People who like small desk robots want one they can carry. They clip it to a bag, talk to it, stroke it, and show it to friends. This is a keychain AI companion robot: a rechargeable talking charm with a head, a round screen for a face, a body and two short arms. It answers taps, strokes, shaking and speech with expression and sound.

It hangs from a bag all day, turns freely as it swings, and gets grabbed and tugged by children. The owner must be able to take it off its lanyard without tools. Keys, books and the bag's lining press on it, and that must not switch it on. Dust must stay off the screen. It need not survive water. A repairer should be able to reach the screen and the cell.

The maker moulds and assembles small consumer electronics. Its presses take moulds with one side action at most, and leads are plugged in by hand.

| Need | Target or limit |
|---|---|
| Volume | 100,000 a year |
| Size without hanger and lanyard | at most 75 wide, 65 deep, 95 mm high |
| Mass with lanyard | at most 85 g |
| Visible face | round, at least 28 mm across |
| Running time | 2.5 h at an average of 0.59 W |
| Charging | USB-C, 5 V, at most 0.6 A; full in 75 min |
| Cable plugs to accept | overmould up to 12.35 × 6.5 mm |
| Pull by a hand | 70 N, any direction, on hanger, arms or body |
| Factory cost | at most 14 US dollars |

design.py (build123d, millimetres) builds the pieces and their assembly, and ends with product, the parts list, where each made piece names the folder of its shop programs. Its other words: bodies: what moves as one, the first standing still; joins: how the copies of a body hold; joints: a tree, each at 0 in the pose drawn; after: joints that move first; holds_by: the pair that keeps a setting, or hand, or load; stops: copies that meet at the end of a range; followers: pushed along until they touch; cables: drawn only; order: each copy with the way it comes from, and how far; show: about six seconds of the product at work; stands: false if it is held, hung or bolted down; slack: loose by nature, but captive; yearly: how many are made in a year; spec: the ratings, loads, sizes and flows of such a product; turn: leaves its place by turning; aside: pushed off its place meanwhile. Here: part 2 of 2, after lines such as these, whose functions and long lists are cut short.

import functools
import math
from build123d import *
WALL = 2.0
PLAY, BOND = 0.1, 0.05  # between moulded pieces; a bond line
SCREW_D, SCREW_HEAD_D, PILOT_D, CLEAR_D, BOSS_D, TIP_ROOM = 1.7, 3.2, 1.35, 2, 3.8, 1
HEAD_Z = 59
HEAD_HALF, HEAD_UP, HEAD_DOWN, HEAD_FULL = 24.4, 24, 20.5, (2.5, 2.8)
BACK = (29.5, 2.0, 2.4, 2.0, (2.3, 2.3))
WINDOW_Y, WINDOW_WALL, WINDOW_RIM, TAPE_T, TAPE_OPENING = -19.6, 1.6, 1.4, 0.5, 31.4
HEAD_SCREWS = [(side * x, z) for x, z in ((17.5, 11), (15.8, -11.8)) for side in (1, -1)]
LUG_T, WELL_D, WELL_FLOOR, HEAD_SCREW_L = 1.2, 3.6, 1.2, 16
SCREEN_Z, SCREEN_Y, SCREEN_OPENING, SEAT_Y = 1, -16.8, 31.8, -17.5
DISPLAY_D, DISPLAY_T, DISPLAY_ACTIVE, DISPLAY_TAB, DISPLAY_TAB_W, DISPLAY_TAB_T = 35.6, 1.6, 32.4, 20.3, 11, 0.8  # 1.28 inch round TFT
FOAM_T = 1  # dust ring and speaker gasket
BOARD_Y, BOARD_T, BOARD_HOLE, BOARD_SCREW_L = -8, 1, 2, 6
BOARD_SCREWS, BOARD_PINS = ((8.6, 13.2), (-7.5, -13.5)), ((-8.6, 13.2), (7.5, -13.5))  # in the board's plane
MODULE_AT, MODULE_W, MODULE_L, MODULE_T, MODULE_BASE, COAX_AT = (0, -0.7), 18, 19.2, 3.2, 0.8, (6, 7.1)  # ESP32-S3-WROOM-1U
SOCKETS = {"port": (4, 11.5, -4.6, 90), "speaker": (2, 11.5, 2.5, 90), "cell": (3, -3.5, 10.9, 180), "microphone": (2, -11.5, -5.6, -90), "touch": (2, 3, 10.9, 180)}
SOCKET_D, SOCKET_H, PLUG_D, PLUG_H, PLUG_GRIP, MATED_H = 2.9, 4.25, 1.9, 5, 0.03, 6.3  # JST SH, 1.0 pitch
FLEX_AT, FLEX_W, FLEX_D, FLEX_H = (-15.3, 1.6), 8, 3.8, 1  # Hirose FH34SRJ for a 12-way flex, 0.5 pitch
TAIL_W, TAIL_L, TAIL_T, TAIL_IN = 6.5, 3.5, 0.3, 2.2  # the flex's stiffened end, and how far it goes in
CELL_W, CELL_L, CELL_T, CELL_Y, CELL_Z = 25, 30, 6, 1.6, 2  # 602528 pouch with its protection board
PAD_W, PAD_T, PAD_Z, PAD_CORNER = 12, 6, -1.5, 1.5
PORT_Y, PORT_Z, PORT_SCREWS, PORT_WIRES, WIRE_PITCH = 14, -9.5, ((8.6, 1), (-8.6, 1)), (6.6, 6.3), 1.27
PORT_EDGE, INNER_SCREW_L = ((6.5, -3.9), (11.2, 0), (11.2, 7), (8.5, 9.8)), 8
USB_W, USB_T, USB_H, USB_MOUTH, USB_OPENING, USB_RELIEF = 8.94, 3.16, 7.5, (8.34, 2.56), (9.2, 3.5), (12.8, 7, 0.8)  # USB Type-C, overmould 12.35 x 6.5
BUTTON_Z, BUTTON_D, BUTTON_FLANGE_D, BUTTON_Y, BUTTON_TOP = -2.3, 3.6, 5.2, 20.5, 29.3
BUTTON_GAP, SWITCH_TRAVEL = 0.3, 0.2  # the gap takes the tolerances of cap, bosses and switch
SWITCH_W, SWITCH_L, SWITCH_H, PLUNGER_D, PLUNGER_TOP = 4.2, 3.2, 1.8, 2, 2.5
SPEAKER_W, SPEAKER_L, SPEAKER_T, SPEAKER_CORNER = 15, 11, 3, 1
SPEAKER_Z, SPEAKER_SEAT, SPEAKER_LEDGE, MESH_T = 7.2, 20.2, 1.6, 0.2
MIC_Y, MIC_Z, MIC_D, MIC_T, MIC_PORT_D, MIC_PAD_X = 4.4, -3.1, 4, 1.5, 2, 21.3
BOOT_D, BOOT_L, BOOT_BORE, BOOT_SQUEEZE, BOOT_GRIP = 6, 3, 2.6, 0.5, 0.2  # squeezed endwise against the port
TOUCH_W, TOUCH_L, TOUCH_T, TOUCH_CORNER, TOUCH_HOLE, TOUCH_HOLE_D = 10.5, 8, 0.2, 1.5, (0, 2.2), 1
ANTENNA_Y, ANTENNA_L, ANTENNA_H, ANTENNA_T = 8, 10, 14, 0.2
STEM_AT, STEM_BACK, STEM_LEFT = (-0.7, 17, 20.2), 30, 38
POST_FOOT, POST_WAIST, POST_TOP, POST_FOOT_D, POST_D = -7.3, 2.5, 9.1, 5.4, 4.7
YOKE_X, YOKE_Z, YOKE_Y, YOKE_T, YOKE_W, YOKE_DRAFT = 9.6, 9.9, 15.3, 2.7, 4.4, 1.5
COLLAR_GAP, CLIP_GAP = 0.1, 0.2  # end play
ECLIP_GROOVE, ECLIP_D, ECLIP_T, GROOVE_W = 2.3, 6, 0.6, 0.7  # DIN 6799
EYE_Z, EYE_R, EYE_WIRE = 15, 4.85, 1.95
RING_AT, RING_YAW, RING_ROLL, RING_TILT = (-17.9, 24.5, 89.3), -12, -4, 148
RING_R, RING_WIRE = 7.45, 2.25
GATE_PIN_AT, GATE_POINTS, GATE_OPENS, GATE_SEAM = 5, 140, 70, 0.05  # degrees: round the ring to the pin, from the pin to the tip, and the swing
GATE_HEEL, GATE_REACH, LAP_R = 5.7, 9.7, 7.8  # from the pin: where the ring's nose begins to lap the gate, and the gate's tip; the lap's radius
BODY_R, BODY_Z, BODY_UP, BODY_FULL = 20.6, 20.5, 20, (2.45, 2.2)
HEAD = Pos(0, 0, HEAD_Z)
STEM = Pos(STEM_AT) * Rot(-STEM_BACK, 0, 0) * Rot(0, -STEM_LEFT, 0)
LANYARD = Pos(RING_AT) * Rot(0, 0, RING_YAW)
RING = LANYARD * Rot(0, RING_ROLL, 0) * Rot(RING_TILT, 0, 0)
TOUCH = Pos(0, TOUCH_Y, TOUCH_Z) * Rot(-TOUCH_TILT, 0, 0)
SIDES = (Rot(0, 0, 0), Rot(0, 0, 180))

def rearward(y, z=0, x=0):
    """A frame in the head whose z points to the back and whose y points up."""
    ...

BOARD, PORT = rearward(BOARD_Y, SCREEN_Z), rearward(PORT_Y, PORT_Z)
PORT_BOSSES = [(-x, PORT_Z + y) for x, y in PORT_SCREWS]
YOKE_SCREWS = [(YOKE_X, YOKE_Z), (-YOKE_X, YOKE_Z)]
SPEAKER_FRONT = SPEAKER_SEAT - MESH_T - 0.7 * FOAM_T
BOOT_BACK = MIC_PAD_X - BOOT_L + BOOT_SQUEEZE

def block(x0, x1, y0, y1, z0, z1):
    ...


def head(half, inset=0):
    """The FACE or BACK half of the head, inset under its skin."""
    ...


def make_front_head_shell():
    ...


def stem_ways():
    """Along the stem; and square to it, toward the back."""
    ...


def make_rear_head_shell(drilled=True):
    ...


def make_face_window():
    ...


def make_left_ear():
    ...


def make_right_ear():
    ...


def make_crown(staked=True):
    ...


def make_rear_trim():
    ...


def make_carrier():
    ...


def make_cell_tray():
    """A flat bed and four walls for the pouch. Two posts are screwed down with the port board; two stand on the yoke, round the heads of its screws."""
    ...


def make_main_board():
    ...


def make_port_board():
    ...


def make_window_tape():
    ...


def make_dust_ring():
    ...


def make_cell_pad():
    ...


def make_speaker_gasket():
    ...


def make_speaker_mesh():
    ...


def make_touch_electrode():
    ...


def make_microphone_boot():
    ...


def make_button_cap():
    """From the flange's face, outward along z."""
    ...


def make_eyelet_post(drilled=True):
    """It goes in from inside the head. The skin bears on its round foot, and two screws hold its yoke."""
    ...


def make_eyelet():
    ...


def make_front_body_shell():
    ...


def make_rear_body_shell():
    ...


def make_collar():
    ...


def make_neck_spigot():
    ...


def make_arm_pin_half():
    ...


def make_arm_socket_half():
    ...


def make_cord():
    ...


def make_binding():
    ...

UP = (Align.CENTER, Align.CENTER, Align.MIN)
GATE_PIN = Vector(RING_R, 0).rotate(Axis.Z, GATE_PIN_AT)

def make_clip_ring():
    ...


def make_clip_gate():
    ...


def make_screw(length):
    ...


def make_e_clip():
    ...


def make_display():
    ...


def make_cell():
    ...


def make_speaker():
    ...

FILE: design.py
def make_microphone():
    with BuildPart() as microphone:
        Cylinder(MIC_D / 2, MIC_T, align=UP)
        with Locations((0, 0, MIC_T)):
            Hole(0.4, 0.3)
    return microphone.part


def make_radio_module():
    with BuildPart() as module:
        Box(MODULE_W, MODULE_L, MODULE_BASE, align=UP)
        Box(MODULE_W - 2.3, MODULE_L - 1.7, MODULE_T, align=UP)
        with Locations((*COAX_AT, MODULE_BASE)):
            Box(5, 5, MODULE_T, align=UP, mode=Mode.SUBTRACT)
            Cylinder(1, 1.25, align=UP)  # U.FL socket
    return module.part


def make_antenna_plug():
    with BuildPart() as plug:
        Cylinder(1.35, 2, align=UP)
        with Locations((0, 0, 1)):
            Box(2.9, 1.3, 1, align=(Align.MIN, Align.CENTER, Align.MIN))
        Cylinder(0.99, 0.9, align=UP, mode=Mode.SUBTRACT)
    return plug.part


def make_antenna():
    with BuildPart() as antenna:
        add(head(BACK, WALL + BOND))
        add(block(-HEAD_HALF, -HEAD_HALF / 2, ANTENNA_Y - ANTENNA_L / 2, ANTENNA_Y + ANTENNA_L / 2, -ANTENNA_H / 2, ANTENNA_H / 2), mode=Mode.INTERSECT)
        add(head(BACK, WALL + BOND + ANTENNA_T), mode=Mode.SUBTRACT)
    return antenna.part


def make_socket(ways):
    with BuildPart() as socket:
        Box(ways + 2, SOCKET_D, SOCKET_H, align=UP)
        with Locations((0, 0.2, MATED_H - PLUG_H)):
            Box(ways + 1, PLUG_D, PLUG_H, align=UP, mode=Mode.SUBTRACT)
            with Locations((0, -PLUG_D / 2)):
                Box(0.6, 0.8, PLUG_H, align=UP, mode=Mode.SUBTRACT)  # keyway
    return socket.part


def make_plug(ways):
    with BuildPart() as plug:
        with Locations((0, 0.2, MATED_H - PLUG_H)):
            Box(ways + 1 + PLUG_GRIP, PLUG_D + PLUG_GRIP, PLUG_H, align=UP)
            with Locations((0, -PLUG_D / 2)):
                Box(0.5, 0.7, PLUG_H, align=UP)  # key
    return plug.part


def make_flex_socket():
    with BuildPart() as socket:
        Box(FLEX_D, FLEX_W, FLEX_H, align=UP)
        with Locations((-FLEX_D / 2, 0, FLEX_H / 2)):
            Box(2 * TAIL_IN, TAIL_W + PLAY, TAIL_T, mode=Mode.SUBTRACT)
    return socket.part


def make_flex_tail():
    with BuildPart() as tail:
        with Locations((TAIL_IN - FLEX_D / 2, 0, FLEX_H / 2)):
            Box(TAIL_L, TAIL_W, TAIL_T + PLUG_GRIP, align=(Align.MAX, Align.CENTER, Align.CENTER))
    return tail.part


def make_usb_socket():
    with BuildPart() as socket:
        with BuildSketch():
            SlotOverall(USB_W, USB_T)
        extrude(amount=USB_H)
        with BuildSketch(Plane.XY.offset(USB_H)):
            SlotOverall(*USB_MOUTH)
        extrude(amount=-6.2, mode=Mode.SUBTRACT)
        Box(6.69, 0.7, USB_H - 1.3, align=UP)  # tongue
    return socket.part


def make_switch():
    with BuildPart() as switch:
        Box(SWITCH_W, SWITCH_L, SWITCH_H, align=UP)
        with Locations((0, 0, SWITCH_H)):
            Hole(PLUNGER_D / 2 + 0.04, 1)
    return switch.part


def make_switch_plunger():
    with BuildPart() as plunger:
        with BuildSketch(Plane.XY.offset(PLUNGER_TOP)):
            Circle(PLUNGER_D / 2)
        extrude(amount=SWITCH_H - 1 + SWITCH_TRAVEL - PLUNGER_TOP)
    return plunger.part


# ================================================================ places in the product
def socket_place(name):
    _, x, y, turn = SOCKETS[name]
    return HEAD * BOARD * Pos(x, y, BOARD_T + SOCKET_D / 2) * Rot(0, 0, turn) * Rot(90, 0, 0)


MODULE = HEAD * BOARD * Pos(*MODULE_AT, BOARD_T)
FLEX = HEAD * BOARD * Pos(*FLEX_AT, BOARD_T)
SWITCH = HEAD * PORT * Pos(0, BUTTON_Z - PORT_Z, BOARD_T)
BOOT = HEAD * Pos(BOOT_BACK - BOOT_SQUEEZE / 2, MIC_Y, MIC_Z) * Rot(0, 90, 0)
ECLIP = HEAD * Location(Plane(Vector(STEM_AT) + stem_ways()[0] * (POST_FOOT - CLIP_GAP - ECLIP_T), x_dir=stem_ways()[1], z_dir=stem_ways()[0]))

if __name__ == "__main__":
    arm_pin_half, arm_socket_half, head_screw, board_screw = make_arm_pin_half(), make_arm_socket_half(), make_screw(HEAD_SCREW_L), make_screw(BOARD_SCREW_L)
    inner_screw, socket_2, plug_2 = make_screw(INNER_SCREW_L), make_socket(2), make_plug(2)
    assembly = Compound(children=[
        HEAD * make_rear_head_shell(),  # Rear head shell-1
        HEAD * make_front_head_shell(),  # Front head shell-1
        HEAD * make_face_window(),  # Face window-1
        HEAD * make_crown(),  # Crown-1
        HEAD * make_left_ear(),  # Left ear-1
        HEAD * make_right_ear(),  # Right ear-1
        HEAD * make_rear_trim(),  # Rear trim-1
        *[HEAD * rearward(LUG_T + WELL_FLOOR, z, x) * head_screw for x, z in HEAD_SCREWS],  # Head screw
        HEAD * rearward(WINDOW_Y) * make_window_tape(),  # Window tape-1
        HEAD * rearward(SEAT_Y, SCREEN_Z) * make_dust_ring(),  # Dust ring-1
        HEAD * rearward(SCREEN_Y, SCREEN_Z) * make_display(),  # Display-1
        HEAD * Pos(0, 0, SCREEN_Z) * make_carrier(),  # Carrier-1
        HEAD * BOARD * make_main_board(),  # Main board-1
        *[HEAD * BOARD * Pos(x, y, BOARD_T) * board_screw for x, y in BOARD_SCREWS],  # Board screw
        MODULE * make_radio_module(),  # Radio module-1
        MODULE * Pos(*COAX_AT, MODULE_BASE + 0.35) * make_antenna_plug(),  # Antenna plug-1
        FLEX * make_flex_socket(),  # Flex socket-1
        FLEX * make_flex_tail(),  # Flex tail-1
        socket_place("port") * make_socket(4),  # Port socket-1
        socket_place("port") * make_plug(4),  # Port plug-1
        socket_place("cell") * make_socket(3),  # Cell socket-1
        socket_place("cell") * make_plug(3),  # Cell plug-1
        *[socket_place(name) * socket_2 for name in ("speaker", "microphone", "touch")],  # Two-way socket
        *[socket_place(name) * plug_2 for name in ("speaker", "microphone", "touch")],  # Two-way plug
        HEAD * rearward(CELL_Y - PAD_T, PAD_Z) * make_cell_pad(),  # Cell pad-1
        HEAD * rearward(CELL_Y, CELL_Z) * make_cell(),  # Cell-1
        HEAD * PORT * make_port_board(),  # Port board-1
        HEAD * make_cell_tray(),  # Cell tray-1
        *[HEAD * rearward(PORT_Y - WELL_FLOOR, z, x) * Rot(180, 0, 0) * inner_screw for x, z in PORT_BOSSES],  # Inner screw
        HEAD * PORT * Pos(0, 0, BOARD_T) * make_usb_socket(),  # USB socket-1
        SWITCH * make_switch(),  # Power switch-1
        SWITCH * make_switch_plunger(),  # Switch plunger-1
        HEAD * rearward(BUTTON_Y, BUTTON_Z) * make_button_cap(),  # Button cap-1
        HEAD * rearward(SPEAKER_SEAT - MESH_T, SPEAKER_Z) * make_speaker_mesh(),  # Speaker mesh-1
        HEAD * rearward(SPEAKER_SEAT - MESH_T - FOAM_T, SPEAKER_Z) * make_speaker_gasket(),  # Speaker gasket-1
        HEAD * rearward(SPEAKER_FRONT - SPEAKER_T, SPEAKER_Z) * make_speaker(),  # Speaker-1
        BOOT * make_microphone_boot(),  # Microphone boot-1
        BOOT * Pos(0, 0, BOOT_SQUEEZE) * make_microphone(),  # Microphone-1
        HEAD * TOUCH * Pos(0, 0, -TOUCH_T - 2 * BOND) * make_touch_electrode(),  # Touch electrode-1
        HEAD * make_antenna(),  # Antenna-1
        HEAD * make_eyelet_post(),  # Eyelet post-1
        *[HEAD * rearward(YOKE_Y - YOKE_T, z, x) * Rot(180, 0, 0) * inner_screw for x, z in YOKE_SCREWS],  # Inner screw
        HEAD * STEM * make_eyelet(),  # Eyelet-1
        ECLIP * make_e_clip(),  # E-clip-1
        Location() * make_neck_spigot(),  # Neck spigot-1
        Location() * make_front_body_shell(),  # Front body shell-1
        Location() * make_rear_body_shell(),  # Rear body shell-1
        Location() * make_collar(),  # Collar-1
        *[side * arm_pin_half for side in SIDES],  # Arm pin half
        *[side * arm_socket_half for side in SIDES],  # Arm socket half
        RING * make_clip_ring(),  # Clip ring-1
        RING * make_clip_gate(),  # Clip gate-1
        LANYARD * make_cord(),  # Cord-1
        LANYARD * make_binding(),  # Binding-1
    ])


# ================================================================ the product
def at(place):
    return [round(v, 3) for v in place.position]


def way(place):
    return [round(v, 5) for v in Plane(place).z_dir]


def lead(d, colour, *stops):
    """A wire through (x, y, z, direction) in the head."""
    return {"d": d, "finish": f"{colour} plastic", "through": [["robot", [round(x, 2), round(y, 2), round(z + HEAD_Z, 2)], list(heading)] for x, y, z, heading in stops]}


def plug_wires(name):
    """Where the wires leave a plug, in the order of its pins."""
    ways = SOCKETS[name][0]
    return [(socket_place(name) * Pos(k - (ways - 1) / 2, 0.2, MATED_H)).position - HEAD.position for k in range(ways)]


REAR, FRONT, PLUS_X, MINUS_X, UPWARD, DOWNWARD = (0, 1, 0), (0, -1, 0), (1, 0, 0), (-1, 0, 0), (0, 0, 1), (0, 0, -1)
PORT_HOLES = [(PORT * Pos(PORT_WIRES[0], PORT_WIRES[1] + (k - 1.5) * WIRE_PITCH)).position for k in range(4)]
COAX = (MODULE * Pos(COAX_AT[0] + 2.9, COAX_AT[1], MODULE_BASE + 1.85)).position - HEAD.position
TAIL = (FLEX * Pos(TAIL_IN - FLEX_D / 2 - TAIL_L, 0, FLEX_H / 2)).position - HEAD.position
TOUCH_PAD = (TOUCH * Pos(*TOUCH_HOLE, -TOUCH_T - 2 * BOND)).position
CLEAR_OF_GATE = {"link.tilt": -38, "loop.turn": 25}
STRETCHED = {"link.turn": 45, "loop.turn": 25}
PULL = 70  # newtons, by a hand on any part
WHITE, TEAL, GREY = "#f6f7f8 plastic", "#8fdcda plastic", "#53585a paint"
SWITCH_NAME, RING_NAME = "tactile switch 4.2 x 3.2 x 2.5, 1.6 N, travel 0.2, 12 V 50 mA", "spring-gate clip ring 17 x 2.25, spring steel, painted, 100 N"


def moulded(folder, finish, material="ABS", **more):
    return {"folder": folder, "material": material, "finish": finish, **more}


def bought(name, finish, grams, **more):
    return {"bought": name, "finish": finish, "grams": grams, **more}


def put(names, direction, travel):
    return {"put": [names] if isinstance(names, str) else names, "from": [round(v, 5) for v in direction], "travel": travel}


def in_ring(reach, angle):
    """A move in the ring's plane."""
    return [round(v, 3) for v in (RING * Rot(0, 0, angle) * Pos(reach, 0)).position - RING.position]


GATE_OPEN = {"Clip gate-1": in_ring(2 * GATE_REACH * math.sin(math.radians(GATE_OPENS / 2)), GATE_POINTS + 90 + GATE_OPENS / 2)}


def copies(name, count, first=1):
    return [f"{name}-{k}" for k in range(first, first + count)]


product = {
    "name": "Keychain AI companion robot",
    "yearly": 100000,
    "pieces": {
        "Rear head shell": moulded("rear_head_shell", WHITE),
        "Front head shell": moulded("front_head_shell", WHITE),
        "Face window": moulded("face_window", "#030304 plastic", "PC"),
        "Crown": moulded("crown", TEAL, set=True),
        "Left ear": moulded("left_ear", WHITE),
        "Right ear": moulded("right_ear", WHITE),
        "Rear trim": moulded("rear_trim", TEAL),
        "Carrier": moulded("carrier", "black plastic"),
        "Cell tray": moulded("cell_tray", "black plastic"),
        "Button cap": moulded("button_cap", WHITE),
        "Microphone boot": moulded("microphone_boot", "black rubber", "silicone"),
        "Neck spigot": moulded("neck_spigot", "black plastic"),
        "Front body shell": moulded("front_body_shell", WHITE),
        "Rear body shell": moulded("rear_body_shell", WHITE),
        "Collar": moulded("collar", TEAL),
        "Arm pin half": moulded("arm_pin_half", WHITE),
        "Arm socket half": moulded("arm_socket_half", WHITE),
        "Binding": moulded("binding", "#ececec plastic", "TPU"),
        "Eyelet": moulded("eyelet", GREY, "stainless steel 420"),
        "Eyelet post": moulded("eyelet_post", GREY, "zinc"),
        "Main board": {"folder": "main_board", "material": "FR4", "finish": "green plastic"},
        "Port board": {"folder": "port_board", "material": "FR4", "finish": "green plastic"},
        "Touch electrode": {"folder": "touch_electrode", "material": "copper", "finish": "copper"},
        "Window tape": {"folder": "window_tape", "material": "foam", "finish": "black rubber"},
        "Dust ring": {"folder": "dust_ring", "material": "foam", "finish": "black rubber"},
        "Cell pad": {"folder": "cell_pad", "material": "foam", "finish": "dark grey rubber"},
        "Speaker gasket": {"folder": "speaker_gasket", "material": "foam", "finish": "black rubber"},
        "Speaker mesh": {"folder": "speaker_mesh", "material": "fabric", "finish": "black fabric"},
        "Head screw": {"bought": f"TAPPING {SCREW_D}x{HEAD_SCREW_L}"},
        "Board screw": {"bought": f"TAPPING {SCREW_D}x{BOARD_SCREW_L}"},
        "Inner screw": {"bought": f"TAPPING {SCREW_D}x{INNER_SCREW_L}"},
        "E-clip": {"bought": f"DIN6799 {ECLIP_GROOVE}"},
        "Display": bought("round TFT display 1.28 inch 240 x 240, GC9A01, 3.3 V 0.1 W, 12-way flex", "#5bb0d8 plastic", 4.5),
        "Radio module": bought("Wi-Fi and Bluetooth module ESP32-S3-WROOM-1U-N16R8, 3.3 V", "nickel", 2.2),
        "Cell": bought("lithium polymer cell 602528, 3.7 V 400 mAh, 2 C charge, with protection board and thermistor", "aluminium", 8.5),
        "Speaker": bought("micro speaker 15 x 11 x 3, 8 ohm 0.8 W", "steel", 1.5),
        "Microphone": bought("MEMS microphone capsule 4 x 1.5, analogue, 2 V", "nickel", 0.1),
        "Antenna": bought("flex antenna 2.4 GHz 14 x 10, self-adhesive", "black plastic", 0.1),
        "Antenna plug": bought("U.FL coaxial plug", "gold", 0.05),
        "Flex socket": bought("FPC socket FH34SRJ-12S-0.5SH, 12-way 0.5 pitch, latching", "#e8e0c8 plastic", 0.06),
        "Flex tail": bought("stiffened end of a 12-way flex, 0.5 pitch, 0.3 thick", "#c87820 plastic", 0.02),
        "Port socket": bought("JST SH socket SM04B-SRSS-TB, 1 A", "#e8e0c8 plastic", 0.1),
        "Port plug": bought("JST SH plug SHR-04V-S, 1 A", "white plastic", 0.08),
        "Cell socket": bought("JST SH socket SM03B-SRSS-TB, 1 A", "#e8e0c8 plastic", 0.08),
        "Cell plug": bought("JST SH plug SHR-03V-S, 1 A", "white plastic", 0.06),
        "Two-way socket": bought("JST SH socket SM02B-SRSS-TB, 1 A", "#e8e0c8 plastic", 0.06),
        "Two-way plug": bought("JST SH plug SHR-02V-S, 1 A", "white plastic", 0.05),
        "USB socket": bought("USB-C socket 16-pin, upright, 7.5 high, 5 V 3 A", "steel", 0.7),
        "Power switch": bought(SWITCH_NAME, "steel", 0.06),
        "Switch plunger": bought(SWITCH_NAME, "black plastic", 0.01),
        "Clip ring": bought(RING_NAME, "#66c8cb paint", 1.1, material="spring steel"),
        "Clip gate": bought(RING_NAME, "#66c8cb paint", 0.35, material="spring steel"),
        "Cord": bought("round TPU cord 3.5 x 140", "#76cdcd plastic", 1.6, material="TPU"),
    },
    "bodies": {
        "robot": ["Rear head shell-1"],
        "eyelet": ["Eyelet-1", "E-clip-1"],
        "ring": ["Clip ring-1"],
        "gate": ["Clip gate-1"],
        "lanyard": ["Cord-1", "Binding-1"],
        "button": ["Button cap-1"],
        "plunger": ["Switch plunger-1"],
    },
    "joins": [
        ["Window tape-1", "Front head shell-1", "glue"], ["Face window-1", "Window tape-1", "glue"], ["Dust ring-1", "Front head shell-1", "glue"], ["Display-1", "Carrier-1", "glue"],
        ["Cell-1", "Cell tray-1", "glue"], ["Cell pad-1", "Cell-1", "glue"], ["Touch electrode-1", "Rear head shell-1", "glue"], ["Antenna-1", "Rear head shell-1", "glue"],
        ["Speaker mesh-1", "Rear head shell-1", "glue"], ["Speaker gasket-1", "Speaker mesh-1", "glue"], ["Speaker-1", "Speaker gasket-1", "glue"],
        ["Speaker-1", "Rear head shell-1", "glue"],  # a bead round it, set while it is pressed home, keeps its gasket squeezed
        # solvent-bonded ABS
        *[[part, "Rear head shell-1", "glue"] for part in ("Rear trim-1", "Left ear-1", "Right ear-1", "Crown-1", "Neck spigot-1")],
        *[[part, "Front body shell-1", "glue"] for part in ("Neck spigot-1", "Arm pin half-1", "Arm socket half-2")],
        *[[part, "Rear body shell-1", "glue"] for part in ("Neck spigot-1", "Arm socket half-1", "Arm pin half-2")],
        ["Front body shell-1", "Rear body shell-1", "glue"], ["Collar-1", "Front body shell-1", "glue"], ["Collar-1", "Rear body shell-1", "glue"],
        *[[f"Arm pin half-{k}", f"Arm socket half-{k}", "glue"] for k in (1, 2)],
        *[[part, "Main board-1", "solder"] for part in ("Radio module-1", "Flex socket-1", "Port socket-1", "Cell socket-1", *copies("Two-way socket", 3))],
        ["USB socket-1", "Port board-1", "solder"], ["Power switch-1", "Port board-1", "solder"],
        ["Port plug-1", "Port socket-1", "press"], ["Cell plug-1", "Cell socket-1", "press"], ["Antenna plug-1", "Radio module-1", "press"], ["Flex tail-1", "Flex socket-1", "press"],
        *[[f"Two-way plug-{k}", f"Two-way socket-{k}", "press"] for k in (1, 2, 3)],
        ["Microphone-1", "Microphone boot-1", "press"], ["Microphone boot-1", "Rear head shell-1", "press"],
        ["Crown-1", "Rear head shell-1", "stake"], ["E-clip-1", "Eyelet-1", "snap"], ["Binding-1", "Cord-1", "overmould"],
    ],
    # Neck and shoulders are fixed, and the robot has no motor: its gestures are on the screen.
    "joints": [
        {"name": "swivel", "type": "hinge", "on": "robot", "moves": "eyelet", "at": at(HEAD * STEM), "axis": way(STEM), "after": STRETCHED},
        {"name": "link", "type": "ball", "on": "eyelet", "moves": "ring", "at": at(HEAD * STEM * Pos(0, 0, EYE_Z)), "axis": way(STEM * Rot(-90, 0, 0)), "slack": True},
        {"name": "loop", "type": "ball", "on": "ring", "moves": "lanyard", "at": at(LANYARD * Pos(-RING_R, 0, 0)), "axis": [0, 1, 0], "slack": True},
        {"name": "gate", "type": "hinge", "on": "ring", "moves": "gate", "at": at(RING * Pos(GATE_PIN)), "axis": way(RING), "range": [0, GATE_OPENS], "after": CLEAR_OF_GATE,
         "holds_by": ["Clip ring-1", "Clip gate-1"]},
        {"name": "button", "type": "slide", "on": "robot", "moves": "button", "at": at(SWITCH), "axis": [0, -1, 0], "range": [0, BUTTON_GAP + SWITCH_TRAVEL], "holds_by": "hand"},
        {"name": "plunger", "type": "slide", "on": "robot", "moves": "plunger", "at": at(SWITCH), "axis": [0, -1, 0], "range": [0, SWITCH_TRAVEL]},
    ],
    "followers": [{"joint": "plunger", "between": ["Switch plunger-1", "Button cap-1"], "toward": -1}],
    "stops": [
        {"joint": "gate", "at": 0, "between": ["Clip gate-1", "Clip ring-1"]},
        {"joint": "button", "at": 0, "between": ["Button cap-1", "Rear head shell-1"]},
        {"joint": "plunger", "at": SWITCH_TRAVEL, "between": ["Switch plunger-1", "Power switch-1"]},
    ],
    # VBUS   5 V, 0.6 A     USB-C socket > port lead (VBUS, GND) > switching charger, which takes no more, and serves the robot before the cell
    # VBAT   3.7 V, 0.8 A   cell > cell lead (plus, thermistor, minus) > the charger's power path > VSYS
    # VSYS   3.3 to 4.3 V   amplifier > speaker lead; both regulators; port lead (VSYS, KEY) > power switch > latch
    # +3V3   3.3 V, 0.5 A   radio module > coaxial lead > antenna; touch input > touch lead > electrode; motion sensor; display and backlight > flex
    # +3V0A  3 V, 0.02 A    the codec's analogue side, and through a filter > microphone lead
    # The leads have their true length: the bows let each plug be drawn out of its socket, and the coaxial lead's loop lets the screen lie beside the back.
    "cables": [
        *[lead(0.6, colour, (*p, MINUS_X), (-19.9, -3.2, p.Z, REAR), (-19.6, 2, p.Z, REAR), (-17.4, 7.9, h.Z, REAR), (-14.6, 10.7, h.Z, PLUS_X), (h.X - 3.3, 10.7, h.Z, PLUS_X), (*h, REAR))
          for p, h, colour in zip(plug_wires("port"), PORT_HOLES, ("red", "black", "white", "orange"))],
        *[lead(0.6, colour, (*p, UPWARD), (p.X, -3.3, 20.2, REAR), (0.2, p.X - 3.5, 19.5, MINUS_X), (-7.3, p.X - 3.5, 18.9, MINUS_X), (p.X - 13.8, 3, 18.9, REAR), (p.X - 13.8, 4.9, CELL_Z + CELL_L / 2, DOWNWARD))
          for p, colour in zip(plug_wires("cell"), ("red", "yellow", "black"))],
        *[lead(0.6, colour, (*p, MINUS_X), (-19.9, -3.2, p.Z, REAR), (-19.6, 2, p.Z, REAR), (-17.4, 9, p.Z, REAR), (-14.4, 12, p.Z, PLUS_X), (-8.5, 12.3, z, PLUS_X), (-5.5, SPEAKER_FRONT - SPEAKER_T, z, REAR))
          for p, z, colour in zip(plug_wires("speaker"), (3.5, 5.5), ("red", "black"))],
        *[lead(0.5, colour, (*p, PLUS_X), (19.4, -3.7, p.Z, REAR), (17.8, -2.1, p.Z, MINUS_X), (11.5, -2.3, p.Z, MINUS_X), (9.9, -0.7, p.Z, REAR), (11.5, 0.9, p.Z, PLUS_X), (13.8, 0.9, p.Z + 0.5, PLUS_X),
               (15.5, 2.6, p.Z + 1, REAR), (17.3, MIC_Y, p.Z + 1.5, PLUS_X), (BOOT_BACK + BOOT_SQUEEZE / 2, MIC_Y, p.Z + 1.5, PLUS_X))
          for p, colour in zip(plug_wires("microphone"), ("red", "black"))],
        lead(0.4, "blue", (*plug_wires("touch")[0], UPWARD), (-3.5, -3.3, 20.3, REAR), (-3.5, 0, 20.2, REAR), (-1.5, 2, 20, PLUS_X), (2, 2, 19.8, PLUS_X), (3.5, 3.5, 19.4, REAR), (2, 5, 19, MINUS_X), (0, 6.8, 18.8, REAR), (*TOUCH_PAD, UPWARD)),
        lead(0.8, "grey", (*COAX, MINUS_X), (-12, -2.9, 4, DOWNWARD), (-11.8, -1.2, -3.5, DOWNWARD), (-14.5, -1.2, -6.2, MINUS_X), (-17.2, -1.2, -3.5, UPWARD), (-17.2, -1.2, 3.4, UPWARD), (-17.4, 1.6, 6.2, REAR), (-20.2, 8.5, 6.2, (-0.15, 0.99, 0))),
        lead(0.15, "#c87820", (DISPLAY_TAB - 1.2, SCREEN_Y + DISPLAY_T, TAIL.Z, REAR), (20.9, TAIL.Y - 1.6, TAIL.Z, REAR), (*TAIL, MINUS_X)),
    ],
    "order": [
        *[{"group": f"arm {k}", "steps": [{"put": [f"Arm socket half-{k}"]}, put(f"Arm pin half-{k}", side, 10)]} for k, side in ((1, FRONT), (2, REAR))],
        {"group": "body", "steps": [
            {"put": ["Rear body shell-1"]}, put("Neck spigot-1", FRONT, 15), put("@arm 1", FRONT, 15), put("@arm 2", FRONT, 15),
            put("Front body shell-1", FRONT, 20), put("Collar-1", UPWARD, 25)]},
        {"group": "main board", "steps": [{"put": ["Main board-1"]}, put(["Radio module-1", "Flex socket-1", "Port socket-1", "Cell socket-1", *copies("Two-way socket", 3)], REAR, 8)]},
        {"group": "screen", "steps": [
            {"put": ["Carrier-1"]}, put("Display-1", FRONT, 8), put("@main board", REAR, 20), put(copies("Board screw", 2), REAR, 15),
            put("Flex tail-1", PLUS_X, 5), put("Antenna plug-1", REAR, 10)]},  # both on the board's open face
        {"group": "port", "steps": [{"put": ["Port board-1"]}, put("USB socket-1", REAR, 8), put(["Power switch-1", "Switch plunger-1"], REAR, 10)]},
        {"group": "microphone", "steps": [{"put": ["Microphone boot-1"]}, put("Microphone-1", MINUS_X, 5)]},
        {"group": "back", "steps": [
            {"put": ["Rear head shell-1"]}, put("Crown-1", UPWARD, 10), put("Rear trim-1", REAR, 25), put("Left ear-1", PLUS_X, 10), put("Right ear-1", MINUS_X, 10),
            {"put": ["Touch electrode-1"], "path": [[0, 0, -2], [0, -15, 0]]}, {"put": ["Antenna-1"], "path": [[2, 0, 0], [0, -15, 0]]},
            put("Speaker mesh-1", FRONT, 25), put("Speaker gasket-1", FRONT, 25), put("Speaker-1", FRONT, 25), put("Button cap-1", FRONT, 35),
            {"put": ["Eyelet post-1"], "path": [[round(-10 * v, 3) for v in way(STEM)], [-1.5, -3, -4], [0, -20, 0]]}, put(copies("Inner screw", 2, 3), FRONT, 25),
            put("Eyelet-1", way(STEM), 25), put("E-clip-1", -stem_ways()[1], 25),
            put("@port", FRONT, 30), put("@microphone", FRONT, 12), put("Cell tray-1", FRONT, 20), put(copies("Inner screw", 2), FRONT, 25), put("Cell-1", FRONT, 15), put("Cell pad-1", FRONT, 10)]},
        {"group": "face", "steps": [{"put": ["Front head shell-1"]}, put("Window tape-1", FRONT, 8), put("Face window-1", FRONT, 8), put("Dust ring-1", REAR, 22)]},
        # The screen is seated on the back, where its board stands 7 proud of the seam: each lead is plugged from the open side, the cell's last. No lead goes to the face.
        {"group": "robot", "steps": [
            {"put": ["@back"]}, put("@body", FRONT, 30), put("@screen", FRONT, 15),
            put(["Port plug-1", "Two-way plug-1"], MINUS_X, 8), put("Two-way plug-2", PLUS_X, 8), put("Two-way plug-3", UPWARD, 8), put("Cell plug-1", UPWARD, 8),
            put("@face", FRONT, 30), put(copies("Head screw", 4), REAR, 35)]},
        {"group": "lanyard", "steps": [{"put": ["Cord-1"]}, put("Binding-1", FRONT, 10)]},  # the binding is moulded in place
        {"put": ["Clip ring-1", "Clip gate-1"]},
        {"put": ["@lanyard"], "turn": {"at": list(RING_AT), "axis": way(RING), "angle": -158}, "path": [in_ring(40, 31)], "aside": GATE_OPEN},
        {"put": ["@robot"], "path": [in_ring(14, 45), [70, 0, 0]], "aside": GATE_OPEN},
    ],
    "show": [
        {"move": {"button": BUTTON_GAP + SWITCH_TRAVEL}, "seconds": 0.3},
        {"move": {"button": 0}, "light": True, "seconds": 0.5},
        {"move": CLEAR_OF_GATE, "seconds": 0.4},
        {"move": {"gate": GATE_OPENS}, "seconds": 0.4},
        {"move": {"gate": 0}, "seconds": 0.3},
        {"move": dict.fromkeys(CLEAR_OF_GATE, 0), "seconds": 0.4},
        {"move": STRETCHED, "seconds": 1},
        {"move": {"swivel": 360}, "seconds": 2.2},
        {"move": dict.fromkeys(STRETCHED, 0), "seconds": 1},
    ],
    "stands": False,
    "spec": {
        "grams": 70, "volts": 3.7, "watts": 0.59, "run_hours": 2.5,
        "loads": [
            {"on": "Eyelet-1", "newtons": PULL, "way": way(STEM), "at": at(HEAD * STEM * Pos(0, 0, EYE_Z + EYE_R))},
            *[{"on": "Eyelet-1", "newtons": PULL, "way": way(STEM * Rot(0, 0, turn) * Rot(0, 90, 0)), "at": at(HEAD * STEM * Pos(EYE_R if turn < 180 else -EYE_R, 0, EYE_Z))} for turn in (0, 90, 180, 270)],
            {"on": "Arm pin half-1", "newtons": PULL, "way": list(REAR), "at": [27, -5.5, 17]},
            {"on": "Front body shell-1", "newtons": PULL, "way": list(REAR), "at": [0, -BODY_R, BODY_Z]},
        ],
    },
}
